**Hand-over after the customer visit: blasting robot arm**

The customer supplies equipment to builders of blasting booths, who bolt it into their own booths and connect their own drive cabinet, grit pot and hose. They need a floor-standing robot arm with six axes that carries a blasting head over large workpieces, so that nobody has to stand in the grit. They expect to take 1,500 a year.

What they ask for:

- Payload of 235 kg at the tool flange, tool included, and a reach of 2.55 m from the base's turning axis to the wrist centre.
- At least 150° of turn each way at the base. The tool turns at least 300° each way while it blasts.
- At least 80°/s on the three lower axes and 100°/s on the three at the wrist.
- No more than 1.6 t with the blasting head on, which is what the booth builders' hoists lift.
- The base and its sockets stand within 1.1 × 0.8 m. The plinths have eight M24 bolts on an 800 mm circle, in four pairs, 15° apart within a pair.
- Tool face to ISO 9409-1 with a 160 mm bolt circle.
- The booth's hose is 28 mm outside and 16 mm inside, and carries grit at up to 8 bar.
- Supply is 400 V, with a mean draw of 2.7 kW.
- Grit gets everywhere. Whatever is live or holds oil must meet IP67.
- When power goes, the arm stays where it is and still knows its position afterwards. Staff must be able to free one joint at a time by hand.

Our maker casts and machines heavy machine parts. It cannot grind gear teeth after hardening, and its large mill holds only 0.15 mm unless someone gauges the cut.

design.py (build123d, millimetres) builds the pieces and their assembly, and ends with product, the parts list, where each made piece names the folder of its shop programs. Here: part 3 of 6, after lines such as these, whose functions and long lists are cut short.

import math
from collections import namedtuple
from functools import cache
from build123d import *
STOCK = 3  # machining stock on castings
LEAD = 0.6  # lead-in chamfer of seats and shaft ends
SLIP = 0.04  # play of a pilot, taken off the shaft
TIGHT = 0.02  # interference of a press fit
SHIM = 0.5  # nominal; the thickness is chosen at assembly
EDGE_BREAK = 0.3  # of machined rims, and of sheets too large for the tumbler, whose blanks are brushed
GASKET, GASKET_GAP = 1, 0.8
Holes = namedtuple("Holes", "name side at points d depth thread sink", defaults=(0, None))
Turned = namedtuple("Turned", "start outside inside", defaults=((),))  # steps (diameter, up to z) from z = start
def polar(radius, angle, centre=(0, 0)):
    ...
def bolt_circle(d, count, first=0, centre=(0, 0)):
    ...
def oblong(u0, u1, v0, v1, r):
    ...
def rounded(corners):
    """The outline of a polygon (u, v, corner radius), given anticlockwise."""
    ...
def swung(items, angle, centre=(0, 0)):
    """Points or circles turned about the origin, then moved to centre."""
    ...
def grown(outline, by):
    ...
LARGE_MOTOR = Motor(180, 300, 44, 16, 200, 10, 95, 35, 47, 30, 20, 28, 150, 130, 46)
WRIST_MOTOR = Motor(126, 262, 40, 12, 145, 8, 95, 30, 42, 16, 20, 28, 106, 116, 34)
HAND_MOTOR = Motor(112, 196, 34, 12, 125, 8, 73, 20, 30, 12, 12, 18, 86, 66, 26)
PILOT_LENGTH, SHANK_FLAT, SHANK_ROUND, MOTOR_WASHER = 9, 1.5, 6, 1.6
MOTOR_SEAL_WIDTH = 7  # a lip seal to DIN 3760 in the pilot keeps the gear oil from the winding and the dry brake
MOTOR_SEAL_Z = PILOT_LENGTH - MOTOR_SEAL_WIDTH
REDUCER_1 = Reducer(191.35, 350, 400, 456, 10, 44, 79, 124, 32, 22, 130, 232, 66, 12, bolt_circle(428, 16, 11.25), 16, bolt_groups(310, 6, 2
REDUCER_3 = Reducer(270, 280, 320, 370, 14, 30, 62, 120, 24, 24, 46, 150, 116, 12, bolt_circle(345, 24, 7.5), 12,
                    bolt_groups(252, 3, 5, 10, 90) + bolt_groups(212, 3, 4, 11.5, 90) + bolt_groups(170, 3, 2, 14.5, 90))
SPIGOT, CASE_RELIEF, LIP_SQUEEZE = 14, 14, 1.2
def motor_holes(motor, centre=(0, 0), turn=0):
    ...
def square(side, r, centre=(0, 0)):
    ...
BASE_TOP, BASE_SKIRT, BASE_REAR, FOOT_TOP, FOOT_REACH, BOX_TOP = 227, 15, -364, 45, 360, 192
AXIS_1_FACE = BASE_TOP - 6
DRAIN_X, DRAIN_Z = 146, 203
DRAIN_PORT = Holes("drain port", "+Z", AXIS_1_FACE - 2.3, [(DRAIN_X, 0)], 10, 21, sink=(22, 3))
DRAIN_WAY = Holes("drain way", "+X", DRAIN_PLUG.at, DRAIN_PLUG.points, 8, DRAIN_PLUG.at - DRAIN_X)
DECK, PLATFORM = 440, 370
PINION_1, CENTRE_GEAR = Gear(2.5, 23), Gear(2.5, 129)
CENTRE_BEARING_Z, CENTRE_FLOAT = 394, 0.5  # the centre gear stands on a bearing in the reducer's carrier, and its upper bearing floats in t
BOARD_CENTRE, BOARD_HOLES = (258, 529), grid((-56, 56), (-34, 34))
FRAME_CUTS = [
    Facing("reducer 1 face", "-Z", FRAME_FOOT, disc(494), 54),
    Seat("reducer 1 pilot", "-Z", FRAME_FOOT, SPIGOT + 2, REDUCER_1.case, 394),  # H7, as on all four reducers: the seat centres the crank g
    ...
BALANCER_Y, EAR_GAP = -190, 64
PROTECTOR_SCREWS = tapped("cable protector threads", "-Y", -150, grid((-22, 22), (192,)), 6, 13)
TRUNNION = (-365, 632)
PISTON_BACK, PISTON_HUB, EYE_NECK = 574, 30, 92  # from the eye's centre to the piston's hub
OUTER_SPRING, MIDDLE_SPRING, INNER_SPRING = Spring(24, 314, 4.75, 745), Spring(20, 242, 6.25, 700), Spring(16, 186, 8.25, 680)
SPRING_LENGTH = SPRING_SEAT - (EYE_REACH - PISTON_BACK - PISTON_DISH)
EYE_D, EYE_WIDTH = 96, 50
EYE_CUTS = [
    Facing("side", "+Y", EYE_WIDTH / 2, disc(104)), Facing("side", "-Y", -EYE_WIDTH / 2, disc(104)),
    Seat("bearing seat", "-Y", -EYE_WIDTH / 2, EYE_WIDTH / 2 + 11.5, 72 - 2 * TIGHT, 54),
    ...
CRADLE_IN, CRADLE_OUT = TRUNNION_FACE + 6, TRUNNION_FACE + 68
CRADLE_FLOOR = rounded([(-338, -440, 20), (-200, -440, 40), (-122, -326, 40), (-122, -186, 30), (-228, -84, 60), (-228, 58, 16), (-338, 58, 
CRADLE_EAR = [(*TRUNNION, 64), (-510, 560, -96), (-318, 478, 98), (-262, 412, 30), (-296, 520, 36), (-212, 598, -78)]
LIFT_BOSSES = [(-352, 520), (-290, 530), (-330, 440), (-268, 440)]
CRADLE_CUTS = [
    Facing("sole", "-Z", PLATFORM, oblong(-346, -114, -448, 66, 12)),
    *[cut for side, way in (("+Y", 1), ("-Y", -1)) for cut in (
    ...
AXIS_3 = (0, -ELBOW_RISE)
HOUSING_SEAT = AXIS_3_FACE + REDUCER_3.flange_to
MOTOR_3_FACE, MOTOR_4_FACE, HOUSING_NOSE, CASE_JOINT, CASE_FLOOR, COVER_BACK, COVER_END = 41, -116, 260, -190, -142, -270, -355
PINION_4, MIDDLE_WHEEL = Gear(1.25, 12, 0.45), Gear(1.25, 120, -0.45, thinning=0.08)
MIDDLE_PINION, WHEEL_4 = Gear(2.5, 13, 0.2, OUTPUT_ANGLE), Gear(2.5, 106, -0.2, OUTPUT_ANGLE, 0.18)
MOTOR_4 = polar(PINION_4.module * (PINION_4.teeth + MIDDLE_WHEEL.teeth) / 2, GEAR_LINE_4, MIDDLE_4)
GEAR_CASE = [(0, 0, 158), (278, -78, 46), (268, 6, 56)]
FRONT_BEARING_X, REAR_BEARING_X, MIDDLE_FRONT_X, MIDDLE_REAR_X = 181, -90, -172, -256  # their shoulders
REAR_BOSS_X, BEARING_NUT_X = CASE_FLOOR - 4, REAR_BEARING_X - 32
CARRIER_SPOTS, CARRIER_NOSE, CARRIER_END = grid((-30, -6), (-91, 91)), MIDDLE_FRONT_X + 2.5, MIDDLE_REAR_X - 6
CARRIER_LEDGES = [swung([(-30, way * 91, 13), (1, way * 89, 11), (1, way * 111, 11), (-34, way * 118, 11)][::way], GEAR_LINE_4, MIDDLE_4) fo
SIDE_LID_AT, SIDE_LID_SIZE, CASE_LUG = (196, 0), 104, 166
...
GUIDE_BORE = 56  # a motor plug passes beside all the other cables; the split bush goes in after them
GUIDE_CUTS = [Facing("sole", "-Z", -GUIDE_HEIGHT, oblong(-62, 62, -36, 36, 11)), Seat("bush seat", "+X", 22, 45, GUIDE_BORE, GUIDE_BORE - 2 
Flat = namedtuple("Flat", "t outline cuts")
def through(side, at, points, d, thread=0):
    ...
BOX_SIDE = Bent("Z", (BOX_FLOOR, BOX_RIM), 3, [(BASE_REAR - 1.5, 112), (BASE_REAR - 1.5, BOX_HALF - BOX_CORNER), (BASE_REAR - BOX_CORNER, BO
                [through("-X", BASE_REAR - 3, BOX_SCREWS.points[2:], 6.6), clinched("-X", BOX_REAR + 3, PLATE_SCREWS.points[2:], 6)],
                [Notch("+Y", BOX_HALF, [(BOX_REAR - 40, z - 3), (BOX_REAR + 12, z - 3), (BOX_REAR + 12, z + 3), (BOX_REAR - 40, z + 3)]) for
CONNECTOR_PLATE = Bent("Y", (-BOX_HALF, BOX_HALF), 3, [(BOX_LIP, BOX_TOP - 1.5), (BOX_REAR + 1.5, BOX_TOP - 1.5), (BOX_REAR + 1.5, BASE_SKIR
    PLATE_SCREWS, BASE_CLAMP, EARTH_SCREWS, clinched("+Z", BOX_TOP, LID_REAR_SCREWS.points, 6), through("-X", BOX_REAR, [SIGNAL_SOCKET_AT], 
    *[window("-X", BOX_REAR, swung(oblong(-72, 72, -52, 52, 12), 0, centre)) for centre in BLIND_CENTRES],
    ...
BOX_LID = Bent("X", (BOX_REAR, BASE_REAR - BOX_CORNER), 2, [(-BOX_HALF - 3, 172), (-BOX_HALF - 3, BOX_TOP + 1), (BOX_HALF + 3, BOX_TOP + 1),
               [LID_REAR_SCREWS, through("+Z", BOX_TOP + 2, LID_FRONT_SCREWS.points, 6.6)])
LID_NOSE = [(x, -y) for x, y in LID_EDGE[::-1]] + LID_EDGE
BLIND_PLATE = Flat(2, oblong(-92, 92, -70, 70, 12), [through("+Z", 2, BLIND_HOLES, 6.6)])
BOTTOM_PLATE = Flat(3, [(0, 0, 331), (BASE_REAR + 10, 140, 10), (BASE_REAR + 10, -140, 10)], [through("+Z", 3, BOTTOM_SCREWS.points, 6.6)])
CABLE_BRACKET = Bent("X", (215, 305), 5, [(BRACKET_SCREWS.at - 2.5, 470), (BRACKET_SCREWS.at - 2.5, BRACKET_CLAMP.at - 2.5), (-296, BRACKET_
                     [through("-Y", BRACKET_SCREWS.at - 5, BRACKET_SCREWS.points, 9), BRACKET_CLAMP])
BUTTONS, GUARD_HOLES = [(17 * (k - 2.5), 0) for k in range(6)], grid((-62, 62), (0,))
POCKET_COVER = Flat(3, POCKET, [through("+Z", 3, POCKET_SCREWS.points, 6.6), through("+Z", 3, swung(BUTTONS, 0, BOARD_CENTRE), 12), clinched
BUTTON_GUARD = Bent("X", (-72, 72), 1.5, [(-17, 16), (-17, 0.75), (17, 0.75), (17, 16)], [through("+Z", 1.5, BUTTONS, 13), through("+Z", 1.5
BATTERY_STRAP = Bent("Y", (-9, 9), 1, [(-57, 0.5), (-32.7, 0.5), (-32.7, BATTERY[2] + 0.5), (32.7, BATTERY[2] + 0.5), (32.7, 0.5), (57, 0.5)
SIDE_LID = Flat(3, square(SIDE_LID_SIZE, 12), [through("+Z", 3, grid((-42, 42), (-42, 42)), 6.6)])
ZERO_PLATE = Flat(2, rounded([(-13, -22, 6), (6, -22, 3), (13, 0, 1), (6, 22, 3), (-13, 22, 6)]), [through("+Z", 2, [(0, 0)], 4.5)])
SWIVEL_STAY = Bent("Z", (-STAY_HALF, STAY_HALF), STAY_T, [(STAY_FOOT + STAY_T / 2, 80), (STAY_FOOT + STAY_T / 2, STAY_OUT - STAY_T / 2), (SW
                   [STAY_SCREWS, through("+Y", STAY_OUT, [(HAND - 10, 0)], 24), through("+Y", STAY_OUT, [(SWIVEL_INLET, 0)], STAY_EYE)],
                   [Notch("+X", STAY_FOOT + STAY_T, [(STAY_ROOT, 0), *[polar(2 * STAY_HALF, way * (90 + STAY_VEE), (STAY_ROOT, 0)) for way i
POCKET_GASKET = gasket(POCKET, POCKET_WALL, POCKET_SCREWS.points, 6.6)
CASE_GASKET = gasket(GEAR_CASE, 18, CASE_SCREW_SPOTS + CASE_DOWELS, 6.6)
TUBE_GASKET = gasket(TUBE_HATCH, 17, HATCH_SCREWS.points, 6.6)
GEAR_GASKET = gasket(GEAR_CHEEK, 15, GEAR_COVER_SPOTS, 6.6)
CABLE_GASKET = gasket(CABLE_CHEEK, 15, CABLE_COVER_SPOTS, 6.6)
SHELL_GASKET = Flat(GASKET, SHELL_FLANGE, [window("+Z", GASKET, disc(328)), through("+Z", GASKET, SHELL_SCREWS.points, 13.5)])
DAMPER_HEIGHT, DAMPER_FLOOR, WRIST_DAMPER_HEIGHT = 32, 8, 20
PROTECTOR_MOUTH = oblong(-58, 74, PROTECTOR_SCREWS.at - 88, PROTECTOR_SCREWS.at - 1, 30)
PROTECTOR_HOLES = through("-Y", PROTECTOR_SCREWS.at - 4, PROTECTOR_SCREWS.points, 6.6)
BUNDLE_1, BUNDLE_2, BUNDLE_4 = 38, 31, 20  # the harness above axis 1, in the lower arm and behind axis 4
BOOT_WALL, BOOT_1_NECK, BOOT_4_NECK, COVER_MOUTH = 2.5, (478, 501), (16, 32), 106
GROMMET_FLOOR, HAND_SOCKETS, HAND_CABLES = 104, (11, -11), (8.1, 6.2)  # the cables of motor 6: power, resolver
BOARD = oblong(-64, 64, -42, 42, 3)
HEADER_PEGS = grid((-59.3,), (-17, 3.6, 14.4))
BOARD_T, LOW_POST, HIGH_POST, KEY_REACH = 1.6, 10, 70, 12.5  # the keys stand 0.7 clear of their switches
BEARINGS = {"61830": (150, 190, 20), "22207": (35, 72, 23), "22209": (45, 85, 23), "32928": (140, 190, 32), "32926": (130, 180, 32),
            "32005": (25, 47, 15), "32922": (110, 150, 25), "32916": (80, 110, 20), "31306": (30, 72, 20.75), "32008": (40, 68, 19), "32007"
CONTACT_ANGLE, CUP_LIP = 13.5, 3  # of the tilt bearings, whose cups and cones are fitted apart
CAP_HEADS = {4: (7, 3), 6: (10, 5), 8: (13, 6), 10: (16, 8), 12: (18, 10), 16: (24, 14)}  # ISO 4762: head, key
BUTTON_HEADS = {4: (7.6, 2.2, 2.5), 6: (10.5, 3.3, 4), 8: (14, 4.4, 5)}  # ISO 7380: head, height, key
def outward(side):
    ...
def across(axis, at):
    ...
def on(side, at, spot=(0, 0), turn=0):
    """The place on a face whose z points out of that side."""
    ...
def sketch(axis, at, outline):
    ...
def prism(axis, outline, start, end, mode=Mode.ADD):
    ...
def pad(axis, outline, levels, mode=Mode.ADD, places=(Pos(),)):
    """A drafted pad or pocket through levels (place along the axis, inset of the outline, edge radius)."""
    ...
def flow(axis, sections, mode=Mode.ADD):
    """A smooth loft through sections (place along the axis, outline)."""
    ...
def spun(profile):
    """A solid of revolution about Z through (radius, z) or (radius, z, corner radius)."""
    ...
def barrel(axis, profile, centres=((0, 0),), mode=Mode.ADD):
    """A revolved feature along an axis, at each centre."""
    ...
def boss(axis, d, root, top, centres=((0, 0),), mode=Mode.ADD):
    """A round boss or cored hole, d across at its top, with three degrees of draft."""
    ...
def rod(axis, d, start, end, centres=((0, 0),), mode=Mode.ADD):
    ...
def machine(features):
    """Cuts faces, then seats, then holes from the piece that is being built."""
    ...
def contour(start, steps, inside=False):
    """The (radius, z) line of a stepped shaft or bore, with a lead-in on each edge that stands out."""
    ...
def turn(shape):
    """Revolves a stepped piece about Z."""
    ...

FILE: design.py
@cache
def rod_eye_body():
    half = EYE_WIDTH / 2 + STOCK
    with BuildPart() as body:
        barrel("Y", [(29, -half), (EYE_D / 2 - 1.5, -half), (EYE_D / 2, 0), (EYE_D / 2 - 1.5, half), (29, half), (27.5, 0)])
        barrel("X", [(0, -EYE_NECK - STOCK), (23, -EYE_NECK - 2), (24, -34), (0, -34)])
    return body.part


def make_rod_eye():
    with BuildPart() as eye:
        add(rod_eye_body())
        machine(EYE_CUTS)
    return eye.part


@cache
def cradle_body():
    with BuildPart() as body:
        pad("Z", CRADLE_FLOOR, [(PLATFORM - STOCK, 0, 0), (PLATFORM + 38, 2, 8)])
        for way in (1, -1):
            inner, outer = BALANCER_Y + way * CRADLE_IN, BALANCER_Y + way * CRADLE_OUT
            pad("Y", CRADLE_EAR, [(inner, 0, 8), (outer - way * 2, 2, 12)])
            boss("Y", 104, outer - way * 20, outer + way * STOCK, [TRUNNION])
            haunch = [(inner + way * 20, 385, 5), (inner + way * 20, 560, 5), (inner - way * 22, 450, 90), (inner - way * 90, 385, 5)]
            pad("X", rounded(haunch[::way]), [(-332, 0, 4), (-266, 0, 4)])
        pad("Z", oblong(-335, -299, BALANCER_Y - CRADLE_IN - 12, BALANCER_Y + CRADLE_IN + 12, 8), [(PLATFORM + 28, 0, 0), (PLATFORM + 60, 1.5, 5)])  # rear beam
        boss("Y", 32, BALANCER_Y - CRADLE_OUT + 12, BALANCER_Y - CRADLE_OUT - 8 - STOCK, LIFT_BOSSES)
    return body.part


@cache
def cradle_room():
    with BuildPart() as room:
        rod("Y", 68, BALANCER_Y - CRADLE_OUT - 20, BALANCER_Y + CRADLE_OUT + 20, [TRUNNION])
    return room.part


def make_cradle():
    with BuildPart() as cradle:
        add(cradle_body())
        add(cradle_room(), mode=Mode.SUBTRACT)
        machine(CRADLE_CUTS)
    return cradle.part


# ---- Arm housing and tube shaft
@cache
def housing_body():
    with BuildPart() as body:
        barrel("X", [(0, -150), (141, -150), (141, -132), (111, -128, 6), (102, -100, 60), (98, 90, 200), (109, 170, 100), (109, HOUSING_NOSE + STOCK), (0, HOUSING_NOSE + STOCK)])
        barrel("Y", [(0, HOUSING_SEAT - STOCK), (188, HOUSING_SEAT - STOCK), (189, -120, 8), (169, -112, 8), (167, -80, 14), (146, -60, 14), (76, -52, 16), (66, 0), (64, 20), (0, 20)], [AXIS_3])
        pad("Y", square(184, 26, AXIS_3), [(-64, 20, 0), (8, 0, 0), (MOTOR_3_FACE + STOCK, 1, 0)])
        pad("Y", rounded([(-135, -40, 10), (-70, -170, 10), (85, -170, 10), (215, -60, 10)]), [(-56, 2, 6), (0, 0, 0), (30, 2, 6)])  # saddle under the tube
        pad("X", GEAR_CASE, [(CASE_JOINT - STOCK, 0, 0), (-168, 0, 0), (CASE_FLOOR + 11, 8, 10)])
        pad("X", square(134, 20, MOTOR_4), [(CASE_FLOOR + 3, 0, 0), (MOTOR_4_FACE + STOCK, 1, 0)])
        pad("Y", square(SIDE_LID_SIZE + 6, 14, SIDE_LID_AT), [(70, 0, 0), (SIDE_LID_SCREWS.at + STOCK, 2, 0)])
        pad("Z", oblong(-108, 66, -60, 60, 14), [(70, 0, 0), (GUIDE_SCREWS.at + STOCK, 3, 0)])
        pad("Z", oblong(126, 174, -66, 66, 14), [(70, 0, 0), (149, 4, 5)])  # equipment lug
        pad("Z", oblong(-184, -150, -28, 28, 6), [(146, 0, 0), (CASE_LUG, 1, 2)])
        boss("Y", 30, 90, 110, [(112, -22)])
        boss("Z", 26, -95, HOSE_CLAMP_4.at, HOSE_CLAMP_4.points)
        boss("Y", 38, -70, HOUSING_PLUG.at + STOCK, HOUSING_PLUG.points)
        for angle in (-22, 38):  # stops that meet the axis 3 dampers
            pad("Y", swung([(242, -6, 8), (242, 6, 8), (166, 0, 42)], angle, AXIS_3), [(-150, 0, 0), (-118, 1, 5)])
            pad("Y", swung(oblong(218, 250, -14, 14, 8), angle, AXIS_3), [(-184, 1, 4), (-150, 0, 0)])
    return body.part


@cache
def housing_room():
    with BuildPart() as room:
        pad("X", GEAR_CASE, [(CASE_JOINT - 20, 18, 0), (CASE_FLOOR, 19, 5)])
        boss("X", 202, CASE_FLOOR + 8, REAR_BOSS_X - STOCK, mode=Mode.SUBTRACT)
        for ledge in CARRIER_LEDGES:
            prism("X", ledge, CASE_JOINT - STOCK, CASE_FLOOR + 8, Mode.SUBTRACT)
        rod("X", WRIST_MOTOR.pilot - 2 * STOCK, CASE_FLOOR - 5, MOTOR_4_FACE + 20, [MOTOR_4])
        barrel("X", [(0, -170), (83, -170), (83, REAR_BEARING_X + 12), (89, REAR_BEARING_X + 20), (88, FRONT_BEARING_X - 20), (88, 285), (0, 285)])
        barrel("Y", [(0, -175), (157, -175), (157, -91, 3), (139, -89, 3), (137, -70, 8), (58, -64, 14), (52, 14, 4), (44.5, 20), (44.5, 65), (0, 65)], [AXIS_3])
    return room.part


def make_arm_housing():
    with BuildPart() as housing:
        add(housing_body())
        add(housing_room(), mode=Mode.SUBTRACT)
        machine(HOUSING_CUTS)
    return housing.part


@cache
def carrier_body():
    sole = CASE_JOINT + STOCK
    with BuildPart() as body:
        pad("Z", CARRIER_FLANGE, [(sole, 0, 0), (CARRIER_HOLES.at - 1, 0.6, 1)])
        flow("Z", [(sole, oblong(-9, 14, -76, 76, 6)), (CARRIER_END + 8, oblong(-7, 8, -26, 26, 4))])  # web
        barrel("Z", [(0, CARRIER_END - STOCK), (31, CARRIER_END - STOCK), (32.5, sole), (32, CARRIER_NOSE + STOCK), (0, CARRIER_NOSE + STOCK)])
    return body.part


@cache
def carrier_room():
    with BuildPart() as room:
        rod("Z", CARRIER_CORE, CARRIER_END - STOCK, CARRIER_NOSE + STOCK)
    return room.part


def make_wheel_carrier():
    with BuildPart() as carrier:
        add(carrier_body())
        add(carrier_room(), mode=Mode.SUBTRACT)
        machine(CARRIER_CUTS)
    return carrier.part


@cache
def cover_4_body():
    with BuildPart() as body:
        pad("X", GEAR_CASE, [(COVER_FACE - 8, 9, 0), (COVER_BACK, 13, 16)])
        barrel("X", [(0, -255), (126, -255), (122, -300, 20), (108, -322, 30), (72, COVER_END, 6), (0, COVER_END)])
        pad("X", GEAR_CASE, [(COVER_FACE + STOCK, 0, 0), (COVER_FACE - 13, 1, 3)])
        boss("X", 36, COVER_BACK + 6, COVER_PLUGS.at - STOCK, COVER_PLUGS.points)
        boss("X", 26, COVER_BACK + 6, COVER_CLAMP.at - STOCK, COVER_CLAMP.points)
        pad("X", oblong(100, 131, -7, 7, 5), [(COVER_BACK + 3, 0, 0), (-312, 2, 2)], places=[Rot(angle, 0, 0) for angle in range(50, 360, 90)])  # ribs
    return body.part


@cache
def cover_4_room():
    with BuildPart() as room:
        pad("X", GEAR_CASE, [(COVER_FACE + STOCK + 1, 17, 0), (COVER_BACK + 6, 20, 9)])
        barrel("X", [(0, -250), (114, -250), (112, -298, 20), (100, -317, 20), (81, -334, 3), (79, REAR_SEAL_X + 14, 2), (62, REAR_SEAL_X + 14), (61, -304), (55, -306), (COVER_MOUTH / 2, COVER_END - 1), (0, COVER_END - 1)])
        boss("X", 34, COVER_BACK, COVER_BACK + 9, COVER_PLUGS.points, Mode.SUBTRACT)
    return room.part


def make_axis_4_cover():
    with BuildPart() as cover:
        add(cover_4_body())
        add(cover_4_room(), mode=Mode.SUBTRACT)
        machine(COVER_4_CUTS)
    return cover.part

def tube_outside(journals, flange):
    """The tube between its turned ends, with its hatch and bosses."""
    barrel("X", [*journals, (99, 300, 20), (92, 335, 60), (92, TUBE_FLANGE - 36), *flange])
    pad("Y", TUBE_HATCH, [(60, -2, 0), (TUBE_HATCH_Y + STOCK, 0, 0)])
    barrel("Z", [(0, -80), (15, -80), (13, HOSE_CLAMP_5.at - 2), (0, HOSE_CLAMP_5.at - STOCK)], HOSE_CLAMP_5.points)
    boss("Z", 26, 80, TUBE_BOSS.at, TUBE_BOSS.points)
    barrel("X", [(0, 624), (91, 624), (94, 626, 1), (94, 634, 1), (91, 636), (0, 636)])  # bead


@cache
def tube_room():
    with BuildPart() as room:
        barrel("X", [(0, TUBE_END - 60), (43, TUBE_END - 60), (43, -165, 50), (57, -105, 50), (57, 255, 30), (83, 320, 40), (83, TUBE_FLANGE + 70), (0, TUBE_FLANGE + 70)])
        boss("Y", 22, TUBE_CLAMP.at, TUBE_CLAMP_PAD, TUBE_CLAMP.points, Mode.SUBTRACT)
        pad("Y", oblong(342, 592, -27, 27, 20), [(50, -1, 0), (130, 1, 0)])
    return room.part


def make_tube_shaft():
    with BuildPart() as tube:
        tube_outside([(0, TUBE_END), *contour(TUBE_END, TUBE_STEPS)[:-2], (TUBE_STEPS[-1][0] / 2, HOUSING_NOSE + 3), (99, HOUSING_NOSE + 3)],
                     [(92, TUBE_FLANGE - 22), *contour(TUBE_FLANGE - 22, FLANGE_STEPS), (0, TUBE_FLANGE + 5)])
        add(tube_room(), mode=Mode.SUBTRACT)
        machine(TUBE_CUTS)
    return tube.part


def cover_shell(outline, face, way, height, rim, wall):
    """A crowned cover across Y on a joint face, with stock on its rim."""
    pad("Y", outline, [(face - way * STOCK, 0, 0), (face + way * 9, 0.6, 2)])
    pad("Y", outline, [(face + way * 6, rim - 8, 0), (face + way * height, rim - 6, min(height - 10, 11))])
    pad("Y", outline, [(face - way * (STOCK + 1), rim - 1, 0), (face + way * (height - wall), rim + 1, 3)], Mode.SUBTRACT)


@cache
def hatch_cover_body():
    with BuildPart() as body:
        cover_shell(TUBE_HATCH, TUBE_HATCH_Y, 1, 16, 17, 5)
        barrel("Y", [(5, TUBE_HATCH_Y + 14), (20, TUBE_HATCH_Y + 14), (19, TUBE_HATCH_Y + 17.5, 1), (6, TUBE_HATCH_Y + 17.5, 1)], [(351, 0)])
        pad("Y", oblong(556, 606, -26, 26, 10), [(TUBE_HATCH_Y + 12, 0, 0), (TUBE_HATCH_Y + 19, 2, 2)])  # nose toward the wrist's cable duct
    return body.part


def make_tube_cover():
    with BuildPart() as cover:
        add(hatch_cover_body())
        machine(HATCH_COVER_CUTS)
    return cover.part


# ---- Wrist
@cache
def fork_body():
    with BuildPart() as body:
        flow("X", [(x, oblong(-w, w, -h, h, r)) for x, w, h, r in FORK_NECK])
        prism("Y", THROAT, -130, 130, Mode.SUBTRACT)
        barrel("X", [(0, -WRIST_LENGTH - STOCK), (118, -WRIST_LENGTH - STOCK), (118, -438, 10), (100, -415), (0, -415)])
        pad("Z", oblong(-466, -444, -12, 12, 3), [(108, 0, 0), (121, 0.6, 1)])  # zero mark pad
        pad("Y", GEAR_CHEEK, [(-FORK_GAP, 2, 12), (GEAR_JOINT - STOCK, 0, 0)])
        pad("Y", CABLE_CHEEK, [(FORK_GAP, 2, 9), (CABLE_JOINT + STOCK, 0, 0)])
        pad("Z", rounded([(-466, 70, 9), (-350, 70, 9), (-350, 133, 9), (-424, 133, 20), (-466, 112, 9)]), [(-46, 1, 7), (0, 0, 0), (46, 1, 7)])  # cable duct
        boss("Y", 70, -FORK_GAP - 4, -84, [IDLER_AT])  # round the threads of the idler axle
        for way in (1, -1):
            barrel("Y", [(0, way * FORK_BOSS), (80, way * FORK_BOSS, 4), (86, way * 112), (0, way * 112)])
    return body.part


@cache
def fork_room():
    with BuildPart() as room:
        pad("Y", CABLE_CHEEK, [(CABLE_FLOOR, 16, 3), (160, 15, 0)])
        boss("Y", 162, 110, SUPPORT_BOSS, mode=Mode.SUBTRACT)
        boss("Y", 14, CABLE_FLOOR - 2, FORK_POSTS.at, FORK_POSTS.points, Mode.SUBTRACT)
        pad("Y", GEAR_CHEEK, [(GEAR_FLOOR, 16, 3), (-170, 15, 0)])
        boss("Y", 92, GEAR_FLOOR + 2, IDLER_BOSS - STOCK, [IDLER_AT], Mode.SUBTRACT)
        rod("Y", 124, -135, 135)
        barrel("Y", [(0, -130), (29, -130), (29, 10 - PINION_5_BEARING), (58, 14 - PINION_5_BEARING, 12), (58, 130), (0, 130)], [HYPOID_AT])
        pad("Y", rounded([(-372, -74, 30), (-330, -96, 30), (-226, -95, 24), (-182, -40, 24), (-182, 40, 24), (-226, 95, 24), (-330, 96, 30), (-372, 74, 30)]), [(-78, 0, 22), (78, 0, 22)])
        barrel("X", [(0, -490), (84, -490), (84, PINION_SEAT - STOCK), (44.5, PINION_SEAT - STOCK), (44.5, PINION_SEAT + 15), (50, PINION_SEAT + 17), (50, -350), (0, -350)])
        prism("Z", rounded([(-456, 60, 6), (-410, 60, 6), (-408, 96, 10), (-372, 112, 6), (-372, 126, 6), (-412, 126, 10), (-456, 100, 10)]), -20, 20)  # cable way
    return room.part


def make_wrist_fork():
    with BuildPart() as fork:
        add(fork_body())
        add(fork_room(), mode=Mode.SUBTRACT)
        machine(FORK_CUTS)
    return fork.part


@cache
def gear_cover_body():
    with BuildPart() as body:
        cover_shell(GEAR_CHEEK, GEAR_JOINT - GASKET_GAP, -1, GEAR_COVER_HEIGHT, 16.5, 5)
        for rear, front in ((-280, -110), (0, 80)):  # ribs
            pad("Y", oblong(rear, front, -26, 26, 10), [(GEAR_COVER_TOP + 2, 0, 0), (GEAR_COVER_TOP - 3, 4, 2)])
        boss("Y", 36, GEAR_COVER_TOP + 3, GEAR_COVER_PLUGS.at - STOCK, GEAR_COVER_PLUGS.points)
    return body.part


def make_wrist_gear_cover():
    with BuildPart() as cover:
        add(gear_cover_body())
        machine(GEAR_COVER_CUTS)
    return cover.part


@cache
def cable_cover_body():
    with BuildPart() as body:
        cover_shell(CABLE_CHEEK, CABLE_JOINT + GASKET_GAP, 1, 32, 16, 5)
    return body.part


def make_wrist_cable_cover():
    with BuildPart() as cover:
        add(cable_cover_body())
        machine(CABLE_COVER_CUTS)
    return cover.part


@cache
def tilt_body():
    with BuildPart() as body:
        flow("X", [(x, oblong(-w, w, -h, h, r)) for x, w, h, r in ((-64, 80, 70, 14), (0, 80, 76, 24), (50, 82, 84, 48), (96, 88, 94, 84))])
        pad("Y", [(0, 0, 60.5), (20, -130, -64.5), (120, -110, 20), (120, 110, 20), (20, 130, -64.5)], [(-120, 2.6, 0), (0, 0, 0), (120, 2.6, 0)], Mode.INTERSECT)
        barrel("X", [(0, 72), (78, 72), (100, 100, 14), (100, TILT_SEAT + STOCK), (0, TILT_SEAT + STOCK)])
        for way in (1, -1):
            boss("Y", 113, way * 64, way * (TILT_HALF + STOCK))
        pad("Y", rounded([(92, -12, 3), (104, -22, 3), (104, 22, 3), (92, 12, 3)]), [(84, 0, 0), (ZERO_PLATE_SCREW.at - 0.5, 0.5, 1)])  # rib to the zero plate
    return body.part


@cache
def tilt_room():
    with BuildPart() as room:
        prism("X", square(118, 10), -90, MOTOR_6_FACE - STOCK)
        prism("X", square(156, 10), -90, -50)
        prism("Z", oblong(-100, 46, -54, 54, 36), -110, 110)
        barrel("X", [(0, 60), (33.5, 60), (33.5, 91), (72, 91, 4), (73, 103), (80, 104), (80, 150), (0, 150)])
        rod("Y", 68, 50, 105)
    return room.part


def make_tilt_housing():
    with BuildPart() as housing:
        add(tilt_body())
        add(tilt_room(), mode=Mode.SUBTRACT)
        machine(TILT_CUTS)
    return housing.part


# ---- Gears and turned pieces
def gear_sketch(gear, z):
    """Involute teeth, one of them on +x."""
    m, angle = gear.module, math.radians(gear.angle)
    pitch, top = m * gear.teeth / 2, tip(gear) / 2
    base, root = pitch * math.cos(angle), top - 2.25 * m
    half = (math.pi / 2 + 2 * gear.shift * math.tan(angle) - gear.thinning / m) / gear.teeth + math.tan(angle) - angle
    start = max(base, root)
    radii = [start + (top - start) * part for part in ((0, 0.5, 1) if gear.teeth > 60 else (0, 0.1, 0.3, 0.65, 1))]
    flank = [(r, math.degrees(half - math.tan(math.acos(base / r)) + math.acos(base / r))) for r in radii]
    with BuildSketch(Plane.XY.offset(z), mode=Mode.PRIVATE) as teeth:
        with BuildLine(mode=Mode.PRIVATE) as tooth:
            for way in (-1, 1):
                points = [polar(r, way * a) for r, a in flank]
                for k in range(0, len(points) - 1, 2):
                    ThreePointArc(*points[k:k + 3])
                if root < base:
                    Line(polar(root, way * flank[0][1]), points[0])
            CenterArc((0, 0), top, -flank[-1][1], 2 * flank[-1][1])
            CenterArc((0, 0), root, flank[0][1], 360 / gear.teeth - 2 * flank[0][1])
        make_face([Rot(0, 0, 360 * k / gear.teeth) * edge for k in range(gear.teeth) for edge in tooth.edges()])
    return teeth.sketch


def toothed_span(shape, gear):
    """Where a blank's teeth begin and end."""
    k = [d for d, _ in shape.outside].index(tip(gear))
    return shape.outside[k - 1][1] if k else shape.start, shape.outside[k][1]


def turned_piece(shape, cuts=(), gear=None, keyway=None):
    with BuildPart() as piece:
        if gear:
            start, end = toothed_span(shape, gear)
            turn(shape._replace(outside=[(d - 5 * gear.module * (d == tip(gear)), z) for d, z in shape.outside], inside=()))
            extrude(gear_sketch(gear, start), end - start, dir=(0, 0, 1))
            if shape.inside:
                add(spun([(0, shape.start), *contour(shape.start, shape.inside, True), (0, shape.inside[-1][1])]), mode=Mode.SUBTRACT)
        else:
            turn(shape)
        if keyway:
            with Locations((0, 0, shape.start)), PolarLocations(keyway[1] / 2, keyway[2]):
                Box(keyway[1], keyway[0], 200, mode=Mode.SUBTRACT)
        machine(cuts)
    return piece.part


def make_axis_1_pinion():
    return turned_piece(PINION_1_BLANK, shank_flats(LARGE_MOTOR), PINION_1)


def make_axis_4_pinion():
    (shank_d, mouth), (neck_d, teeth), _ = PINION_4_BLANK.outside
    with BuildPart() as pinion:
        add(turned_piece(PINION_4_BLANK, shank_flats(WRIST_MOTOR), PINION_4))
        with BuildSketch(Plane.XZ):  # the neck flares into the shank on the hob's radius, so it has no notch
            with Locations((0, mouth - 1)):
                Rectangle(shank_d / 2, teeth - mouth + 1, align=(Align.MIN, Align.MIN))
            with Locations((neck_d / 2 + PINION_4_FLARE, teeth)):
                Circle(PINION_4_FLARE - TIGHT, mode=Mode.SUBTRACT)
        revolve(axis=Axis.Z)
    return pinion.part


def make_middle_shaft():
    return turned_piece(MIDDLE_SHAFT, [MIDDLE_KEY], MIDDLE_PINION)


def make_middle_wheel():
    return turned_piece(MIDDLE_WHEEL_BLANK, [], MIDDLE_WHEEL, MIDDLE_KEYWAY)


def make_axis_4_wheel():
    return turned_piece(WHEEL_4_BLANK, [], WHEEL_4, WHEEL_4_KEYWAY)


def make_hypoid_shaft():
    return turned_piece(HYPOID_SHAFT, [HYPOID_KEY], PINION_5)


def make_idler():
    return turned_piece(IDLER_BLANK, [], IDLER)


def make_axis_5_wheel():
    return turned_piece(WHEEL_5_BLANK, WHEEL_5_CUTS, WHEEL_5)


def make_idler_axle():
    return turned_piece(IDLER_AXLE, [IDLER_AXLE_HOLES])


def make_support_shaft():
    return turned_piece(SUPPORT_SHAFT, [SUPPORT_HOLES])


def make_hypoid_cap():
    return turned_piece(HYPOID_CAP, [HYPOID_CAP_HOLES])


def make_pinion_carrier():
    return turned_piece(PINION_CARRIER, PINION_CARRIER_CUTS)


def make_stop_pin():
    return turned_piece(STOP_PIN)


def make_balancer_rod():
    return turned_piece(BALANCER_ROD)


def make_guide_bush():
    return turned_piece(GUIDE_BUSH)


def make_pivot_stub():
    return turned_piece(PIVOT_STUB)


def make_eye_shaft():
    return turned_piece(EYE_SHAFT)


def make_eye_spacer():
    return turned_piece(EYE_SPACER)


def make_eye_cover():
    return turned_piece(EYE_COVER, [EYE_COVER_HOLES])


def make_tool_disc():
    return turned_piece(TOOL_DISC, DISC_CUTS + DISC_RIM_HOLES)


def make_tool_adapter():
    return turned_piece(TOOL_ADAPTER, ADAPTER_CUTS)


def coil(spring):
    with BuildPart() as piece:
        with BuildSketch():
            Circle(spring.outer / 2)
            Circle(spring.outer / 2 - spring.wire, mode=Mode.SUBTRACT)
        extrude(amount=SPRING_LENGTH)
    return piece.part


def make_outer_spring():
    return coil(OUTER_SPRING)


def make_middle_spring():
    return coil(MIDDLE_SPRING)


def make_inner_spring():
    return coil(INNER_SPRING)


# ---- Blast head and cable guide
@cache
def blast_head_body():
    with BuildPart() as body:
        barrel("Y", [(0, HEAD_HALF - 2), (HEAD_R - 2, HEAD_HALF - 4, 12), (HEAD_R, 0), (HEAD_R - 2, 4 - HEAD_HALF, 12), (31, 3 - HEAD_HALF, 3), (29, -HEAD_HALF - STOCK), (0, -HEAD_HALF - STOCK)])
        pad("Y", oblong(-HEAD_FOOT - STOCK, -50, -38, 38, 6), [(-31, 1.5, 3), (0, 0, 0), (31, 1.5, 3)])
    return body.part


def make_blast_head():
    with BuildPart() as head:
        add(blast_head_body())
        machine(HEAD_CUTS)
    return head.part


@cache
def cable_guide_body():
    with BuildPart() as body:
        half = [(GUIDE_BORE / 2 - 2, 22), (37, 22, 3), (39, 5, 4), (63, 5, 4), (65, 30, 3), (73, 30, 4)]
        barrel("X", [(GUIDE_BORE / 2 - STOCK, 0), *half, (74, 0), *[(r, -x, *corner) for r, x, *corner in half[::-1]]])
        pad("X", oblong(-28, 28, -GUIDE_HEIGHT - STOCK, -75, 4), [(-54, 1.5, 1), (0, 0, 0), (54, 1.5, 1)])
        pad("X", oblong(-17, 17, -80, -68, 3), [(-25, 1, 0), (0, 0, 0), (25, 1, 0)])
    return body.part


def make_cable_guide():
    with BuildPart() as guide:
        add(cable_guide_body())
        machine(GUIDE_CUTS)
    return guide.part


# ---- Sheet metal and gaskets
def break_edges(part, t):
    """Chamfers a sheet's cut edges: those where one of its skins meets a cut face, which is t wide."""
    cut = [face for face in part.faces() if any(abs(edge.length - t) < 1e-3 for edge in face.edges())]
    chamfer([edge for face in cut for edge in face.edges() if abs(edge.length - t) > 1e-3], EDGE_BREAK)


def bent_piece(sheet, nose=None, brushed=False):
    with BuildPart() as piece:
        with BuildSketch(across(sheet.axis, sheet.span[0])):
            with BuildLine():
                FilletPolyline(sheet.line, radius=1.5 * sheet.t)
            trace(line_width=sheet.t)
        extrude(amount=sheet.span[1] - sheet.span[0], dir=outward(sheet.axis))
        if nose:
            with BuildSketch(across("Z", BOX_TOP)):
                Polygon(*nose, align=None)
            extrude(amount=sheet.t)
        for notch in sheet.notches:
            with BuildSketch(across(notch.side, notch.at)):
                Polygon(*notch.corners, align=None)
            extrude(amount=40, both=True, mode=Mode.SUBTRACT)
        if brushed:
            break_edges(piece.part, sheet.t)
        machine(sheet.cuts)
    return piece.part


def flat_piece(sheet, brushed=False):
    with BuildPart() as piece:
        prism("Z", sheet.outline, 0, sheet.t)
        if brushed:
            break_edges(piece.part, sheet.t)
        machine(sheet.cuts)
    return piece.part


def make_box_side():
    return bent_piece(BOX_SIDE, brushed=True)


def make_connector_plate():
    return bent_piece(CONNECTOR_PLATE, brushed=True)


def make_box_lid():
    return bent_piece(BOX_LID, LID_NOSE, brushed=True)


def make_cable_bracket():
    return bent_piece(CABLE_BRACKET)


def make_swivel_stay():
    return bent_piece(SWIVEL_STAY)


def make_button_guard():
    return bent_piece(BUTTON_GUARD)


def make_battery_strap():
    return bent_piece(BATTERY_STRAP)


def make_bottom_plate():
    return flat_piece(BOTTOM_PLATE, brushed=True)


def make_blind_plate():
    return flat_piece(BLIND_PLATE)


def make_pocket_cover():
    return flat_piece(POCKET_COVER, brushed=True)


def make_side_lid():
    return flat_piece(SIDE_LID)


def make_zero_plate():
    return flat_piece(ZERO_PLATE)


def make_pocket_gasket():
    return flat_piece(POCKET_GASKET)


def make_case_gasket():
    return flat_piece(CASE_GASKET)


def make_tube_gasket():
    return flat_piece(TUBE_GASKET)


def make_gear_gasket():
    return flat_piece(GEAR_GASKET)


def make_cable_gasket():
    return flat_piece(CABLE_GASKET)


def make_shell_gasket():
    return flat_piece(SHELL_GASKET)


# ---- Moulded pieces and boards
def damper(outline, height, spots, d):
    with BuildPart() as piece:
        pad("Z", outline, [(0, 0, 0), (height - 9, 0.6, 4), (height, 6, 2)])
        barrel("Z", [(0, 0), (0.55 * d, 0), (0.56 * d, DAMPER_FLOOR), (d, DAMPER_FLOOR), (d + 0.5, height), (0, height)], spots, Mode.SUBTRACT)
    return piece.part


def make_damper():
    return damper(oblong(-28, 28, -23.8, 23.8, 11), DAMPER_HEIGHT, [(0, 0)], 8)


def make_wrist_damper():
    return damper(oblong(-56, 56, -38, 38, 18), WRIST_DAMPER_HEIGHT, WRIST_DAMPER_SCREWS.points, 6)


@cache
def protector_room():
    with BuildPart() as room:
        pad("Z", PROTECTOR_MOUTH, [(226, 4, 0), (237, 11, 15), (262, 11.6, 0)])
    return room.part


@cache
def protector_body():
    y = PROTECTOR_SCREWS.at
    with BuildPart() as body:
        pad("Z", PROTECTOR_MOUTH, [(226, 0, 0), (236, 8, 12), (262, 9, 0)])
        pad("Z", oblong(-34, 34, y - 4, y, 1), [(182, 0.45, 0), (226, 0, 0), (231, 0.1, 0)])
        add(protector_room(), mode=Mode.SUBTRACT)
    return body.part


def make_cable_protector():
    with BuildPart() as protector:
        add(protector_body())
        machine([PROTECTOR_HOLES])
    return protector.part


def boot_1_inside():
    """The (radius, z) line from the skirt, which stands on the oil seal's back, up to the neck, which the frame's clamp holds down."""
    return [(BOOT_1_SEAT.d / 2 - 3.5, BOOT_1_SEAT.at), (BOOT_1_SEAT.d / 2 - 4, DECK), (BOOT_1_SEAT.d / 2 - 6, DECK + 7), (BUNDLE_1 / 2 + 0.4, BOOT_1_NECK[0]), (BUNDLE_1 / 2, BOOT_1_NECK[1])]


def make_axis_1_boot():
    *_, shoulder, throat, neck = inside = boot_1_inside()
    r = BOOT_1_SEAT.d / 2
    with BuildPart() as boot:  # drawn free: its seat squeezes the skirt
        barrel("Z", [*inside, (neck[0] + BOOT_WALL, neck[1]), (throat[0] + BOOT_WALL, throat[1] + 2, 4), (shoulder[0] + BOOT_WALL, shoulder[1] + 1.5, 3), (r + 0.4, DECK - 1), (r + 0.7, BOOT_1_SEAT.at)])
    return boot.part


def boot_4_inside():
    """The (radius, z) line from the plug in the gear cover's mouth, at z = 0, out to the neck."""
    return [(COVER_MOUTH / 2 - 5, -14), (COVER_MOUTH / 2 - 6, 2), (BUNDLE_4 / 2 + 0.4, BOOT_4_NECK[0]), (BUNDLE_4 / 2, BOOT_4_NECK[1])]


def make_axis_4_boot():
    *_, throat, neck = inside = boot_4_inside()
    r = COVER_MOUTH / 2
    with BuildPart() as boot:  # drawn free: the mouth squeezes its plug, and widens inward, so it stays in
        barrel("Z", [*inside, (neck[0] + BOOT_WALL, neck[1]), (throat[0] + BOOT_WALL, throat[1] + 2, 4), (r - 4, 4), (r + 8, 4, 2), (r + 8.2, 0), (r + 1.4, 0), (r + 1.1, -14, 1.5)])
    return boot.part


def grommet_inside():
    """The (radius, z) line of the cup that lines the support shaft's bore, from its floor to its lip."""
    r = SUPPORT_SHAFT.inside[0][0] / 2
    return [(0, GROMMET_FLOOR + 3), (r - 3, GROMMET_FLOOR + 3, 3), (r - 2, SUPPORT_BOSS + 2, 3)]

def make_support_grommet():
    r = SUPPORT_SHAFT.inside[0][0] / 2
    with BuildPart() as grommet:  # drawn free
        barrel("Z", [*grommet_inside(), (r + 4.8, SUPPORT_BOSS + 2, 1), (r + 5, SUPPORT_BOSS), (r + 0.8, SUPPORT_BOSS), (r + 0.25, GROMMET_FLOOR, 1.5), (0, GROMMET_FLOOR)])
        for y, d in zip(HAND_SOCKETS, HAND_CABLES):
            rod("Z", d, GROMMET_FLOOR, SUPPORT_BOSS, [(0, -y)], Mode.SUBTRACT)
    return grommet.part


def make_keypad():
    with BuildPart() as keypad:
        prism("Z", oblong(-70, 70, -13, 13, 6), 0, 2)
        barrel("Z", [(0, 0.7), (5.9, 0.7), (6, 2), (0, 2)], BUTTONS, Mode.SUBTRACT)  # a thin web round each key
        barrel("Z", [(0, -KEY_REACH), (2.2, -KEY_REACH), (2.5, 0.3), (3.5, 0.3), (3.3, 7, 1.5), (0, 7)], BUTTONS)
        rod("Z", 3.6, 0, 2, GUARD_HOLES, Mode.SUBTRACT)  # tight on the screws
    return keypad.part


def resolver_nets(k):
    """The pins of an axis's resolver plug: four pairs, and the drain wire of their screens, which is earthed at the board only."""
    bridge = "AB"[k > 3]
    return [f"EXC{bridge}1", f"EXC{bridge}2", f"SIN{k}", "REF", f"COS{k}", "REF", f"PTC{k}", f"PTC{k + 1}" if k < 6 else "GND", "GND"]


def make_measurement_board():
    return flat_piece(Flat(BOARD_T, BOARD, [through("+Z", BOARD_T, BOARD_HOLES, 4.3)]))


def make_brake_board():
    return flat_piece(Flat(BOARD_T, BOARD, [through("+Z", BOARD_T, BOARD_HOLES, 4.3), through("+Z", BOARD_T, HEADER_PEGS, 3)]))


# ---- Motors
def motor_stations(m):
    """Where stator, rear shield, brake, resolver and cap begin, behind the flange."""
    stator = -m.flange - 10
    shield = stator - m.stack - 4
    return stator, shield, shield - 14, shield - 18 - m.brake, m.cap - m.length


def motor_sockets(m):
    """Mouth and outward direction of the power and the resolver socket."""
    if m is WRIST_MOTOR:
        return [on("-Z", -m.length - 14, (x, 0)) for x in (16, -16)]
    if m is HAND_MOTOR:
        return [on("+X", m.side / 2, (y, -MOTOR_6_FACE)) for y in HAND_SOCKETS]
    return [on("+X", m.side / 2 + 14, (y, m.cap + 24 - m.length)) for y in (18, -18)]


def four_sided(corners):
    return rounded([corner for angle in range(0, 360, 90) for corner in swung(corners, angle)])


@cache
def make_motor_housing(m):
    stator, shield, brake, _, cap = motor_stations(m)
    half, groove, r = m.side / 2, m.circle / math.sqrt(8) - 1.2 * m.screw, m.pilot / 2 - SLIP / 2
    with BuildPart() as housing:
        pad("Z", square(m.side, m.side / 6.5), [(-m.flange, 0, 1.5), (0, 0, 0)])
        prism("Z", four_sided([(half, groove - 7, 3), (half - 5, groove, 2), (groove, groove, 6), (groove, half - 5, 2), (groove - 7, half, 3)]), cap, -m.flange)
        add(spun([(0, 0), (r, 0), (r, 2.5), (r - 2.5, 2.5), (r - 2.5, 6.5), (r, 6.5), (r, 8), (r - 1, PILOT_LENGTH), (0, PILOT_LENGTH)]))
        if m is not HAND_MOTOR:  # seams between the stator's case and its two shields
            for z in (stator - 8, shield):
                with BuildSketch(Plane.XY.offset(z)):
                    Rectangle(m.side + 2, m.side + 2)
                    Rectangle(m.side - 1.6, m.side - 1.6, mode=Mode.SUBTRACT)
                extrude(amount=1, mode=Mode.SUBTRACT)
        rod("Z", m.screw, cap, stator - 46, bolt_circle((groove + 1) * math.sqrt(8), 4, 45))  # ribs over the tie bolts
        bearing, neck = m.shaft * 0.9, m.shaft / 2 + 0.5
        add(spun([(0, PILOT_LENGTH), (neck, PILOT_LENGTH), (neck, stator + 16), (bearing, stator + 16), (bearing, stator + 4), (m.stator / 2, stator + 4), (m.stator / 2, shield),
                  (bearing, shield), (bearing, brake), (m.stator / 2, brake), (m.stator / 2, cap), (0, cap)]), mode=Mode.SUBTRACT)
        rod("Z", m.seal, MOTOR_SEAL_Z, PILOT_LENGTH, mode=Mode.SUBTRACT)
        machine([Holes("screw holes", "+Z", 0, motor_holes(m), m.screw + 1, m.flange + 1)])
        for place, (d, depth) in zip(motor_sockets(m), ((23, 12), (12, 9))):
            if m is HAND_MOTOR:  # two M12 sockets, sunk
                add(place * spun([(6, 0), (6, -9.5), (10.5, -9.5), (10.5, 0)]), mode=Mode.SUBTRACT)
            else:
                add(place * spun([(0, -14 - m.cap * (m is WRIST_MOTOR)), (d / 2 + 2, -14 - m.cap * (m is WRIST_MOTOR)), (d / 2 + 2, -depth - 0.5), (d / 2, -depth - 0.5), (d / 2, 0), (0, 0)]))
        if m is WRIST_MOTOR:
            prism("Z", oblong(-m.stator / 2 - 1, m.stator / 2 + 1, -15, 15, 1), cap, cap + 3)
    return housing.part


@cache
def make_motor_cap(m):
    half, cut = m.side / 2, m.circle / math.sqrt(2) - 1.7 * m.screw - m.side / 2
    with BuildPart() as cap:
        pad("Z", four_sided([(half, cut, 8), (cut, half, 8)]), [(m.cap - m.length, 0, 0), (-m.length, 1, 4)])
        rod("Z", m.stator, m.cap - m.length, 4 - m.length, mode=Mode.SUBTRACT)
        if m is WRIST_MOTOR:
            pad("Z", [(16, 0, 19), (-16, 0, 19)], [(-m.length, 0, 0), (-m.length - 1.5, 0.5, 0)])  # oval plinth of the sockets
            for x, d in ((16, 27.2), (-16, 16.2)):
                rod("Z", d, -m.length - 2, 5 - m.length, [(x, 0)], Mode.SUBTRACT)
        else:
            rod("Z", 0.45 * m.side, -m.length, 1 - m.length, mode=Mode.SUBTRACT)
        if m is LARGE_MOTOR:  # seam across its end
            prism("Z", swung(oblong(-m.side, m.side, -0.6, 0.6, 0.5), 90), -m.length, 0.6 - m.length, Mode.SUBTRACT)
    return cap.part


def revolved(profile):
    with BuildPart() as piece:
        add(spun(profile))
    return piece.part


@cache
def make_ring(bore, outside, start, end):
    return revolved(contour(start, [(outside, end)]) + contour(start, [(bore, end)], True)[::-1])


@cache
def make_motor_stator(m):
    front, r = motor_stations(m)[0], m.stator / 2
    back = front - m.stack
    return revolved([(0.62 * r, front, 3), (0.9 * r, front, 3), (0.9 * r, front - 12), (r, front - 12), (r, back + 12), (0.9 * r, back + 12), (0.9 * r, back, 3), (0.62 * r, back, 3)])


def drive_end(m, start, end, extra, mode=Mode.ADD):
    """The round shank with two flats by which a pinion sits in its motor's shaft."""
    with BuildSketch(Plane.XY.offset(start), mode=Mode.PRIVATE) as section:
        Circle((m.socket + extra) / 2)
        Rectangle(m.socket - 2 * SHANK_FLAT + min(extra, 0), 2 * m.socket, mode=Mode.INTERSECT)
    extrude(section.sketch, end - start, mode=mode)


@cache
def make_motor_rotor(m):
    stator, _, brake, resolver, _ = motor_stations(m)
    magnets = 0.62 * m.stator - 1.6
    with BuildPart() as rotor:
        turn(Turned(resolver - 16, [(0.7 * m.shaft, brake), (m.shaft - SLIP, stator - m.stack + 12), (magnets, stator - 12), (m.shaft - SLIP, m.nose)]))
        rod("Z", 0.7 * m.stator, brake - 5, brake - 10)  # brake disc
        drive_end(m, m.nose - m.grip, m.nose, 0, Mode.SUBTRACT)
        rod("Z", m.socket, m.nose - SHANK_ROUND - 1, m.nose, mode=Mode.SUBTRACT)
    return rotor.part


def make_motor_bearing(m):
    return make_ring(m.shaft, 1.8 * m.shaft, 0, 12)


def make_motor_seal(m):
    return make_shaft_seal(m.shaft - LIP_SQUEEZE, m.seal, MOTOR_SEAL_WIDTH)


@cache
def make_motor_brake(m):
    z, r, bore = motor_stations(m)[2], 0.46 * m.stator, 0.4 * m.shaft + 2
    return revolved([(bore, z), (r, z), (r, z - m.brake - 4), (bore, z - m.brake - 4), (bore, z - 10.2), (0.37 * m.stator, z - 10.2), (0.37 * m.stator, z - 4.8), (bore, z - 4.8)])


def make_resolver(m):
    z = motor_stations(m)[3]
    return make_ring(0.7 * m.shaft + 1, 52, z - 16, z)


# ---- Reducers
def reducer_stations(r):
    """Bore of the case, bore of the main bearings, and where the discs begin and end."""
    return r.out - 4, r.out - 4 - 1.6 * r.bearing, r.hub + 1 + r.bearing, r.length - r.bearing


def crank_spots(r):
    return bolt_circle(r.cranks, 3, 30)


def post_spots(r):
    return bolt_circle((r.bore + reducer_stations(r)[1]) / 2 + 6, 3, 90)


def make_reducer_case(r):
    bore, _, first, last = reducer_stations(r)
    with BuildPart() as case:
        turn(Turned(r.nose, [(r.case, r.flange_from), (r.flange, r.flange_to), (r.case - SLIP, r.flange_to + 4), (r.case - 5, r.flange_to + 8), (r.case - SLIP, r.flange_to + SPIGOT), (r.case - CASE_RELIEF, r.length)],
                    [(r.out + 10, r.nose + 8), (r.out + 2, r.hub + 1), (bore, first), (bore - 8, last), (bore, r.length)]))
        if r is REDUCER_1:  # scalloped at its screws
            add(make_ring(r.case - 10, 436, r.nose + 2, r.flange_from + 1))
            rod("Z", 24, r.nose, r.flange_from, r.case_holes, Mode.SUBTRACT)
        rod("Z", r.case_screw + 1, r.flange_from, r.flange_to, r.case_holes, Mode.SUBTRACT)
    return case.part


def make_reducer_carrier(r):
    _, hub, first, last = reducer_stations(r)
    with BuildPart() as carrier:
        turn(Turned(0, [(r.out - SLIP, r.hub), (hub + 8, r.hub + 1), (hub, first)]))
        rod("Z", r.out / 8, first - 1, last + 1, post_spots(r))
        rod("Z", hub, last, r.length)
        if r is REDUCER_1:  # seat of the centre gear's lower bearing, drain ways from the discs and from over the seal, and the tube for the harness
            _, seat, width = BEARINGS["61830"]
            rod("Z", seat, r.length - width, r.length, mode=Mode.SUBTRACT)
            rod("Z", seat - 10, last, r.length, mode=Mode.SUBTRACT)
            rod("Z", DRAIN_PORT.d, 0, first, DRAIN_PORT.points, Mode.SUBTRACT)
            rod("X", DRAIN_WAY.d, DRAIN_X, r.out / 2, [(0, r.nose + 13)], Mode.SUBTRACT)
            rod("Z", r.bore, 1, DECK - AXIS_1_FACE + 4)
            barrel("Z", [(0, -1), (r.bore / 2 + 15, -1), (r.bore / 2 - 5, 12, 20), (r.bore / 2 - 5, 300), (0, 300)], mode=Mode.SUBTRACT)
        else:
            rod("Z", r.bore, 0 if r is REDUCER_3 else 4, r.length, mode=Mode.SUBTRACT)  # reducer 3 is filled through its output face
        rod("Z", r.out / 10, r.hub, r.length, crank_spots(r), Mode.SUBTRACT)
        rod("Z", r.out_screw, 0, r.hub - 1, r.out_holes, Mode.SUBTRACT)
    return carrier.part


def make_main_bearing(r):
    bore, hub, _, _ = reducer_stations(r)
    return make_ring(hub, bore - SLIP, 0, r.bearing)


def make_cycloid_disc(r):
    bore, _, first, last = reducer_stations(r)
    with BuildPart() as plate:  # without its lobes
        rod("Z", bore - 9, 0.5, (last - first) / 2 - 0.5)
        rod("Z", r.bore + 6, 0, r.length, mode=Mode.SUBTRACT)
        rod("Z", r.out / 8 + 5, 0, r.length, post_spots(r), Mode.SUBTRACT)
        rod("Z", r.out / 8, 0, r.length, crank_spots(r), Mode.SUBTRACT)
    return plate.part


def spur_width(r):
    return min(16, r.bearing - 1)


def make_crankshaft(r):
    _, _, first, last = reducer_stations(r)
    return turned_piece(Turned(r.hub, [(r.out / 10, first + 0.5), (r.out / 8, last - 0.5), (r.out / 10, r.length + 2), (r.crank_gear, r.length + 2 + spur_width(r))]))


@cache
def make_input_gear(m, reach, d, width):
    with BuildPart() as gear:
        turn(Turned(m.nose, [(min(d, m.shaft) - 2, reach - width - 2), (d, reach)]))
        drive_end(m, m.nose - m.grip + 2, m.nose, shrink(m))
    return gear.part


def make_centre_gear():
    r = REDUCER_1
    (journal, _, width), shoulder = BEARINGS["61830"], CENTRE_BEARING_Z - AXIS_1_FACE
    steps = [(journal + TIGHT, r.length), (160, r.length + 2), (r.cranks - r.crank_gear - 1, 149), (tip(CENTRE_GEAR), 169), (160, shoulder), (journal + TIGHT, shoulder + width)]
    return turned_piece(Turned(r.length - width, steps, [(r.bore + 4, shoulder + width)]), [], CENTRE_GEAR)


def make_hypoid_pinion():
    """On the flange of motor 5. Its tang floats in the motor's shaft."""
    m, front, rear = WRIST_MOTOR, THRUST_FRONT_X - MOTOR_5_FACE, THRUST_REAR_X - MOTOR_5_FACE
    collar = front + BEARINGS["31306"][2]
    with BuildPart() as pinion:  # without its teeth
        turn(Turned(m.nose + 4, [(30, rear - 19), (30 + TIGHT, collar), (38, collar + 3), (27.6, collar + 33)]))
        drive_end(m, m.nose - m.grip + 2, m.nose + 4, -SLIP)
    return pinion.part


def make_hypoid_wheel():
    bore, foot = (35 + TIGHT - HYPOID_SHRINK) / 2, SHIM - HYPOID_SHOULDER
    with BuildPart() as wheel:  # without its teeth
        add(spun([(bore, foot + LEAD), (bore + LEAD, foot), (29, foot), (30, 22), (38, 22), (40, 14), (59, 14), (59, 32), (30, 36, 4), (24, 60 - SHIM), (bore, 60 - SHIM)]))
        with Locations((RING_KEYWAY[1] / 2, 0, 0)):
            Box(RING_KEYWAY[1], RING_KEYWAY[0], 200, mode=Mode.SUBTRACT)
    return wheel.part


# ---- Standard parts
def hexagon(across_flats, start, end, mode=Mode.ADD):
    with BuildSketch(Plane.XY.offset(start), mode=Mode.PRIVATE) as section:
        RegularPolygon(across_flats / 2, 6, major_radius=False)
    extrude(section.sketch, end - start, mode=mode)


@cache
def make_cap_screw(d, length):
    head, key = CAP_HEADS[d]
    with BuildPart() as screw:
        add(spun([(0, -length), (d / 2 - LEAD, -length), (d / 2, LEAD - length), (d / 2, 0), (head / 2, 0), (head / 2, 0.9 * d), (0.44 * head, d), (0, d)]))
        hexagon(key, 0.45 * d, d, Mode.SUBTRACT)
    return screw.part


@cache
def make_button_screw(d, length):
    head, height, key = BUTTON_HEADS[d]
    with BuildPart() as screw:
        add(spun([(0, -length), (d / 2 - LEAD, -length), (d / 2, LEAD - length), (d / 2, 0), (head / 2, 0), (head / 2, 0.15 * height), (0.42 * head, 0.66 * height, d / 2), (0.21 * head, height), (0, height)]))
        hexagon(key, 0.4 * height, height, Mode.SUBTRACT)
    return screw.part


@cache
def make_inner_ring(name):
    """A bearing's inner ring with its rolling elements."""
    bore, outside, width = BEARINGS[name]
    wall = (outside - bore) / 2
    return turned_piece(Turned(0, [(bore + 0.6 * wall, 0.2 * width), (outside - 0.5 * wall - SLIP, 0.8 * width), (bore + 0.6 * wall, width)], [(bore, width)]))


@cache
def make_outer_ring(name):
    bore, outside, width = BEARINGS[name]
    wall = (outside - bore) / 2
    return turned_piece(Turned(0, [(outside, width)], [(outside - 0.7 * wall, 0.2 * width - SLIP), (outside - 0.5 * wall, 0.8 * width + SLIP), (outside - 0.7 * wall, width)]))


def raceway(name, z):
    """The radius of a taper roller bearing's outer raceway, z from the back of its cup."""
    _, outside, width = BEARINGS[name]
    return outside / 2 - CUP_LIP - (width - z) * math.tan(math.radians(CONTACT_ANGLE))


@cache
def make_cone(name):
    """The inner ring of a taper roller bearing, with its rollers; its large end is toward +z."""
    bore, outside, width = BEARINGS[name]
    rib, small, large = bore / 2 + 0.15 * (outside - bore), 0.2 * width, 0.8 * width
    rollers = [(raceway(name, z) - SLIP / 2, z) for z in (small, large)]
    return revolved([(rib, 0), (rib, small), *rollers, (rib, large), (rib, width), *contour(0, [(bore, width)], True)[::-1]])


@cache
def make_cup(name):
    _, outside, width = BEARINGS[name]
    return revolved(contour(0, [(outside, width)]) + [(raceway(name, z), z) for z in (width, 0)])


@cache
def make_shaft_seal(bore, outside, width):
    r, big = bore / 2, outside / 2
    return revolved([(r + 0.6, 0), (big, 0), (big, width - LEAD), (big - LEAD, width), (big - 1.6, width), (big - 1.6, 2), (r + 1.8, 2), (r + 1.8, width - 1), (r, width - 1), (r, width - 3)])


def make_v_ring(bore, width):
    """It turns with its shaft; the lip sweeps the face at z = 0."""
    r = bore / 2
    return revolved([(r, 4), (r + 6, 0), (r + 6.5, 0.6), (r + 2, 4.6), (r + 5, 4.6), (r + 5, width), (r, width)])


def make_rod_scraper(bore, outside, width):
    r, big = bore / 2, outside / 2
    return revolved([(r + 1.2, 0), (big - LEAD, 0), (big, LEAD), (big, width), (r + 2.5, width), (r + 0.6, width + 3), (r, width + 3), (r, width + 2)])


@cache
def make_end_cap(d, width):
    return revolved([(d / 2 - 2, 0), (d / 2 - LEAD, 0), (d / 2, LEAD), (d / 2, width, 1), (0, width), (0, width - 2), (d / 2 - 2, width - 2)])


@cache
def make_o_ring(bore, cord):
    with BuildPart() as ring:
        Torus((bore + cord) / 2, cord / 2)
    return ring.part


def make_laid_o_ring(groove, cord):
    """An O-ring as it lies along the middle of a groove that is not round."""
    path = sketch(groove.side, groove.at + cord / 2, grown(groove.outline, -groove.width / 2)).wire()
    with BuildPart() as ring:
        with BuildSketch(Plane(path @ 0, z_dir=path % 0)):
            Circle(cord / 2)
        sweep(path=path)
    return ring.part


@cache
def make_oil_plug(d, head, length):
    with BuildPart() as plug:
        turn(Turned(-length, [(d, 0), (head, 4)]))
        hexagon(round(d / 2.2), -3, 4, Mode.SUBTRACT)
    return plug.part
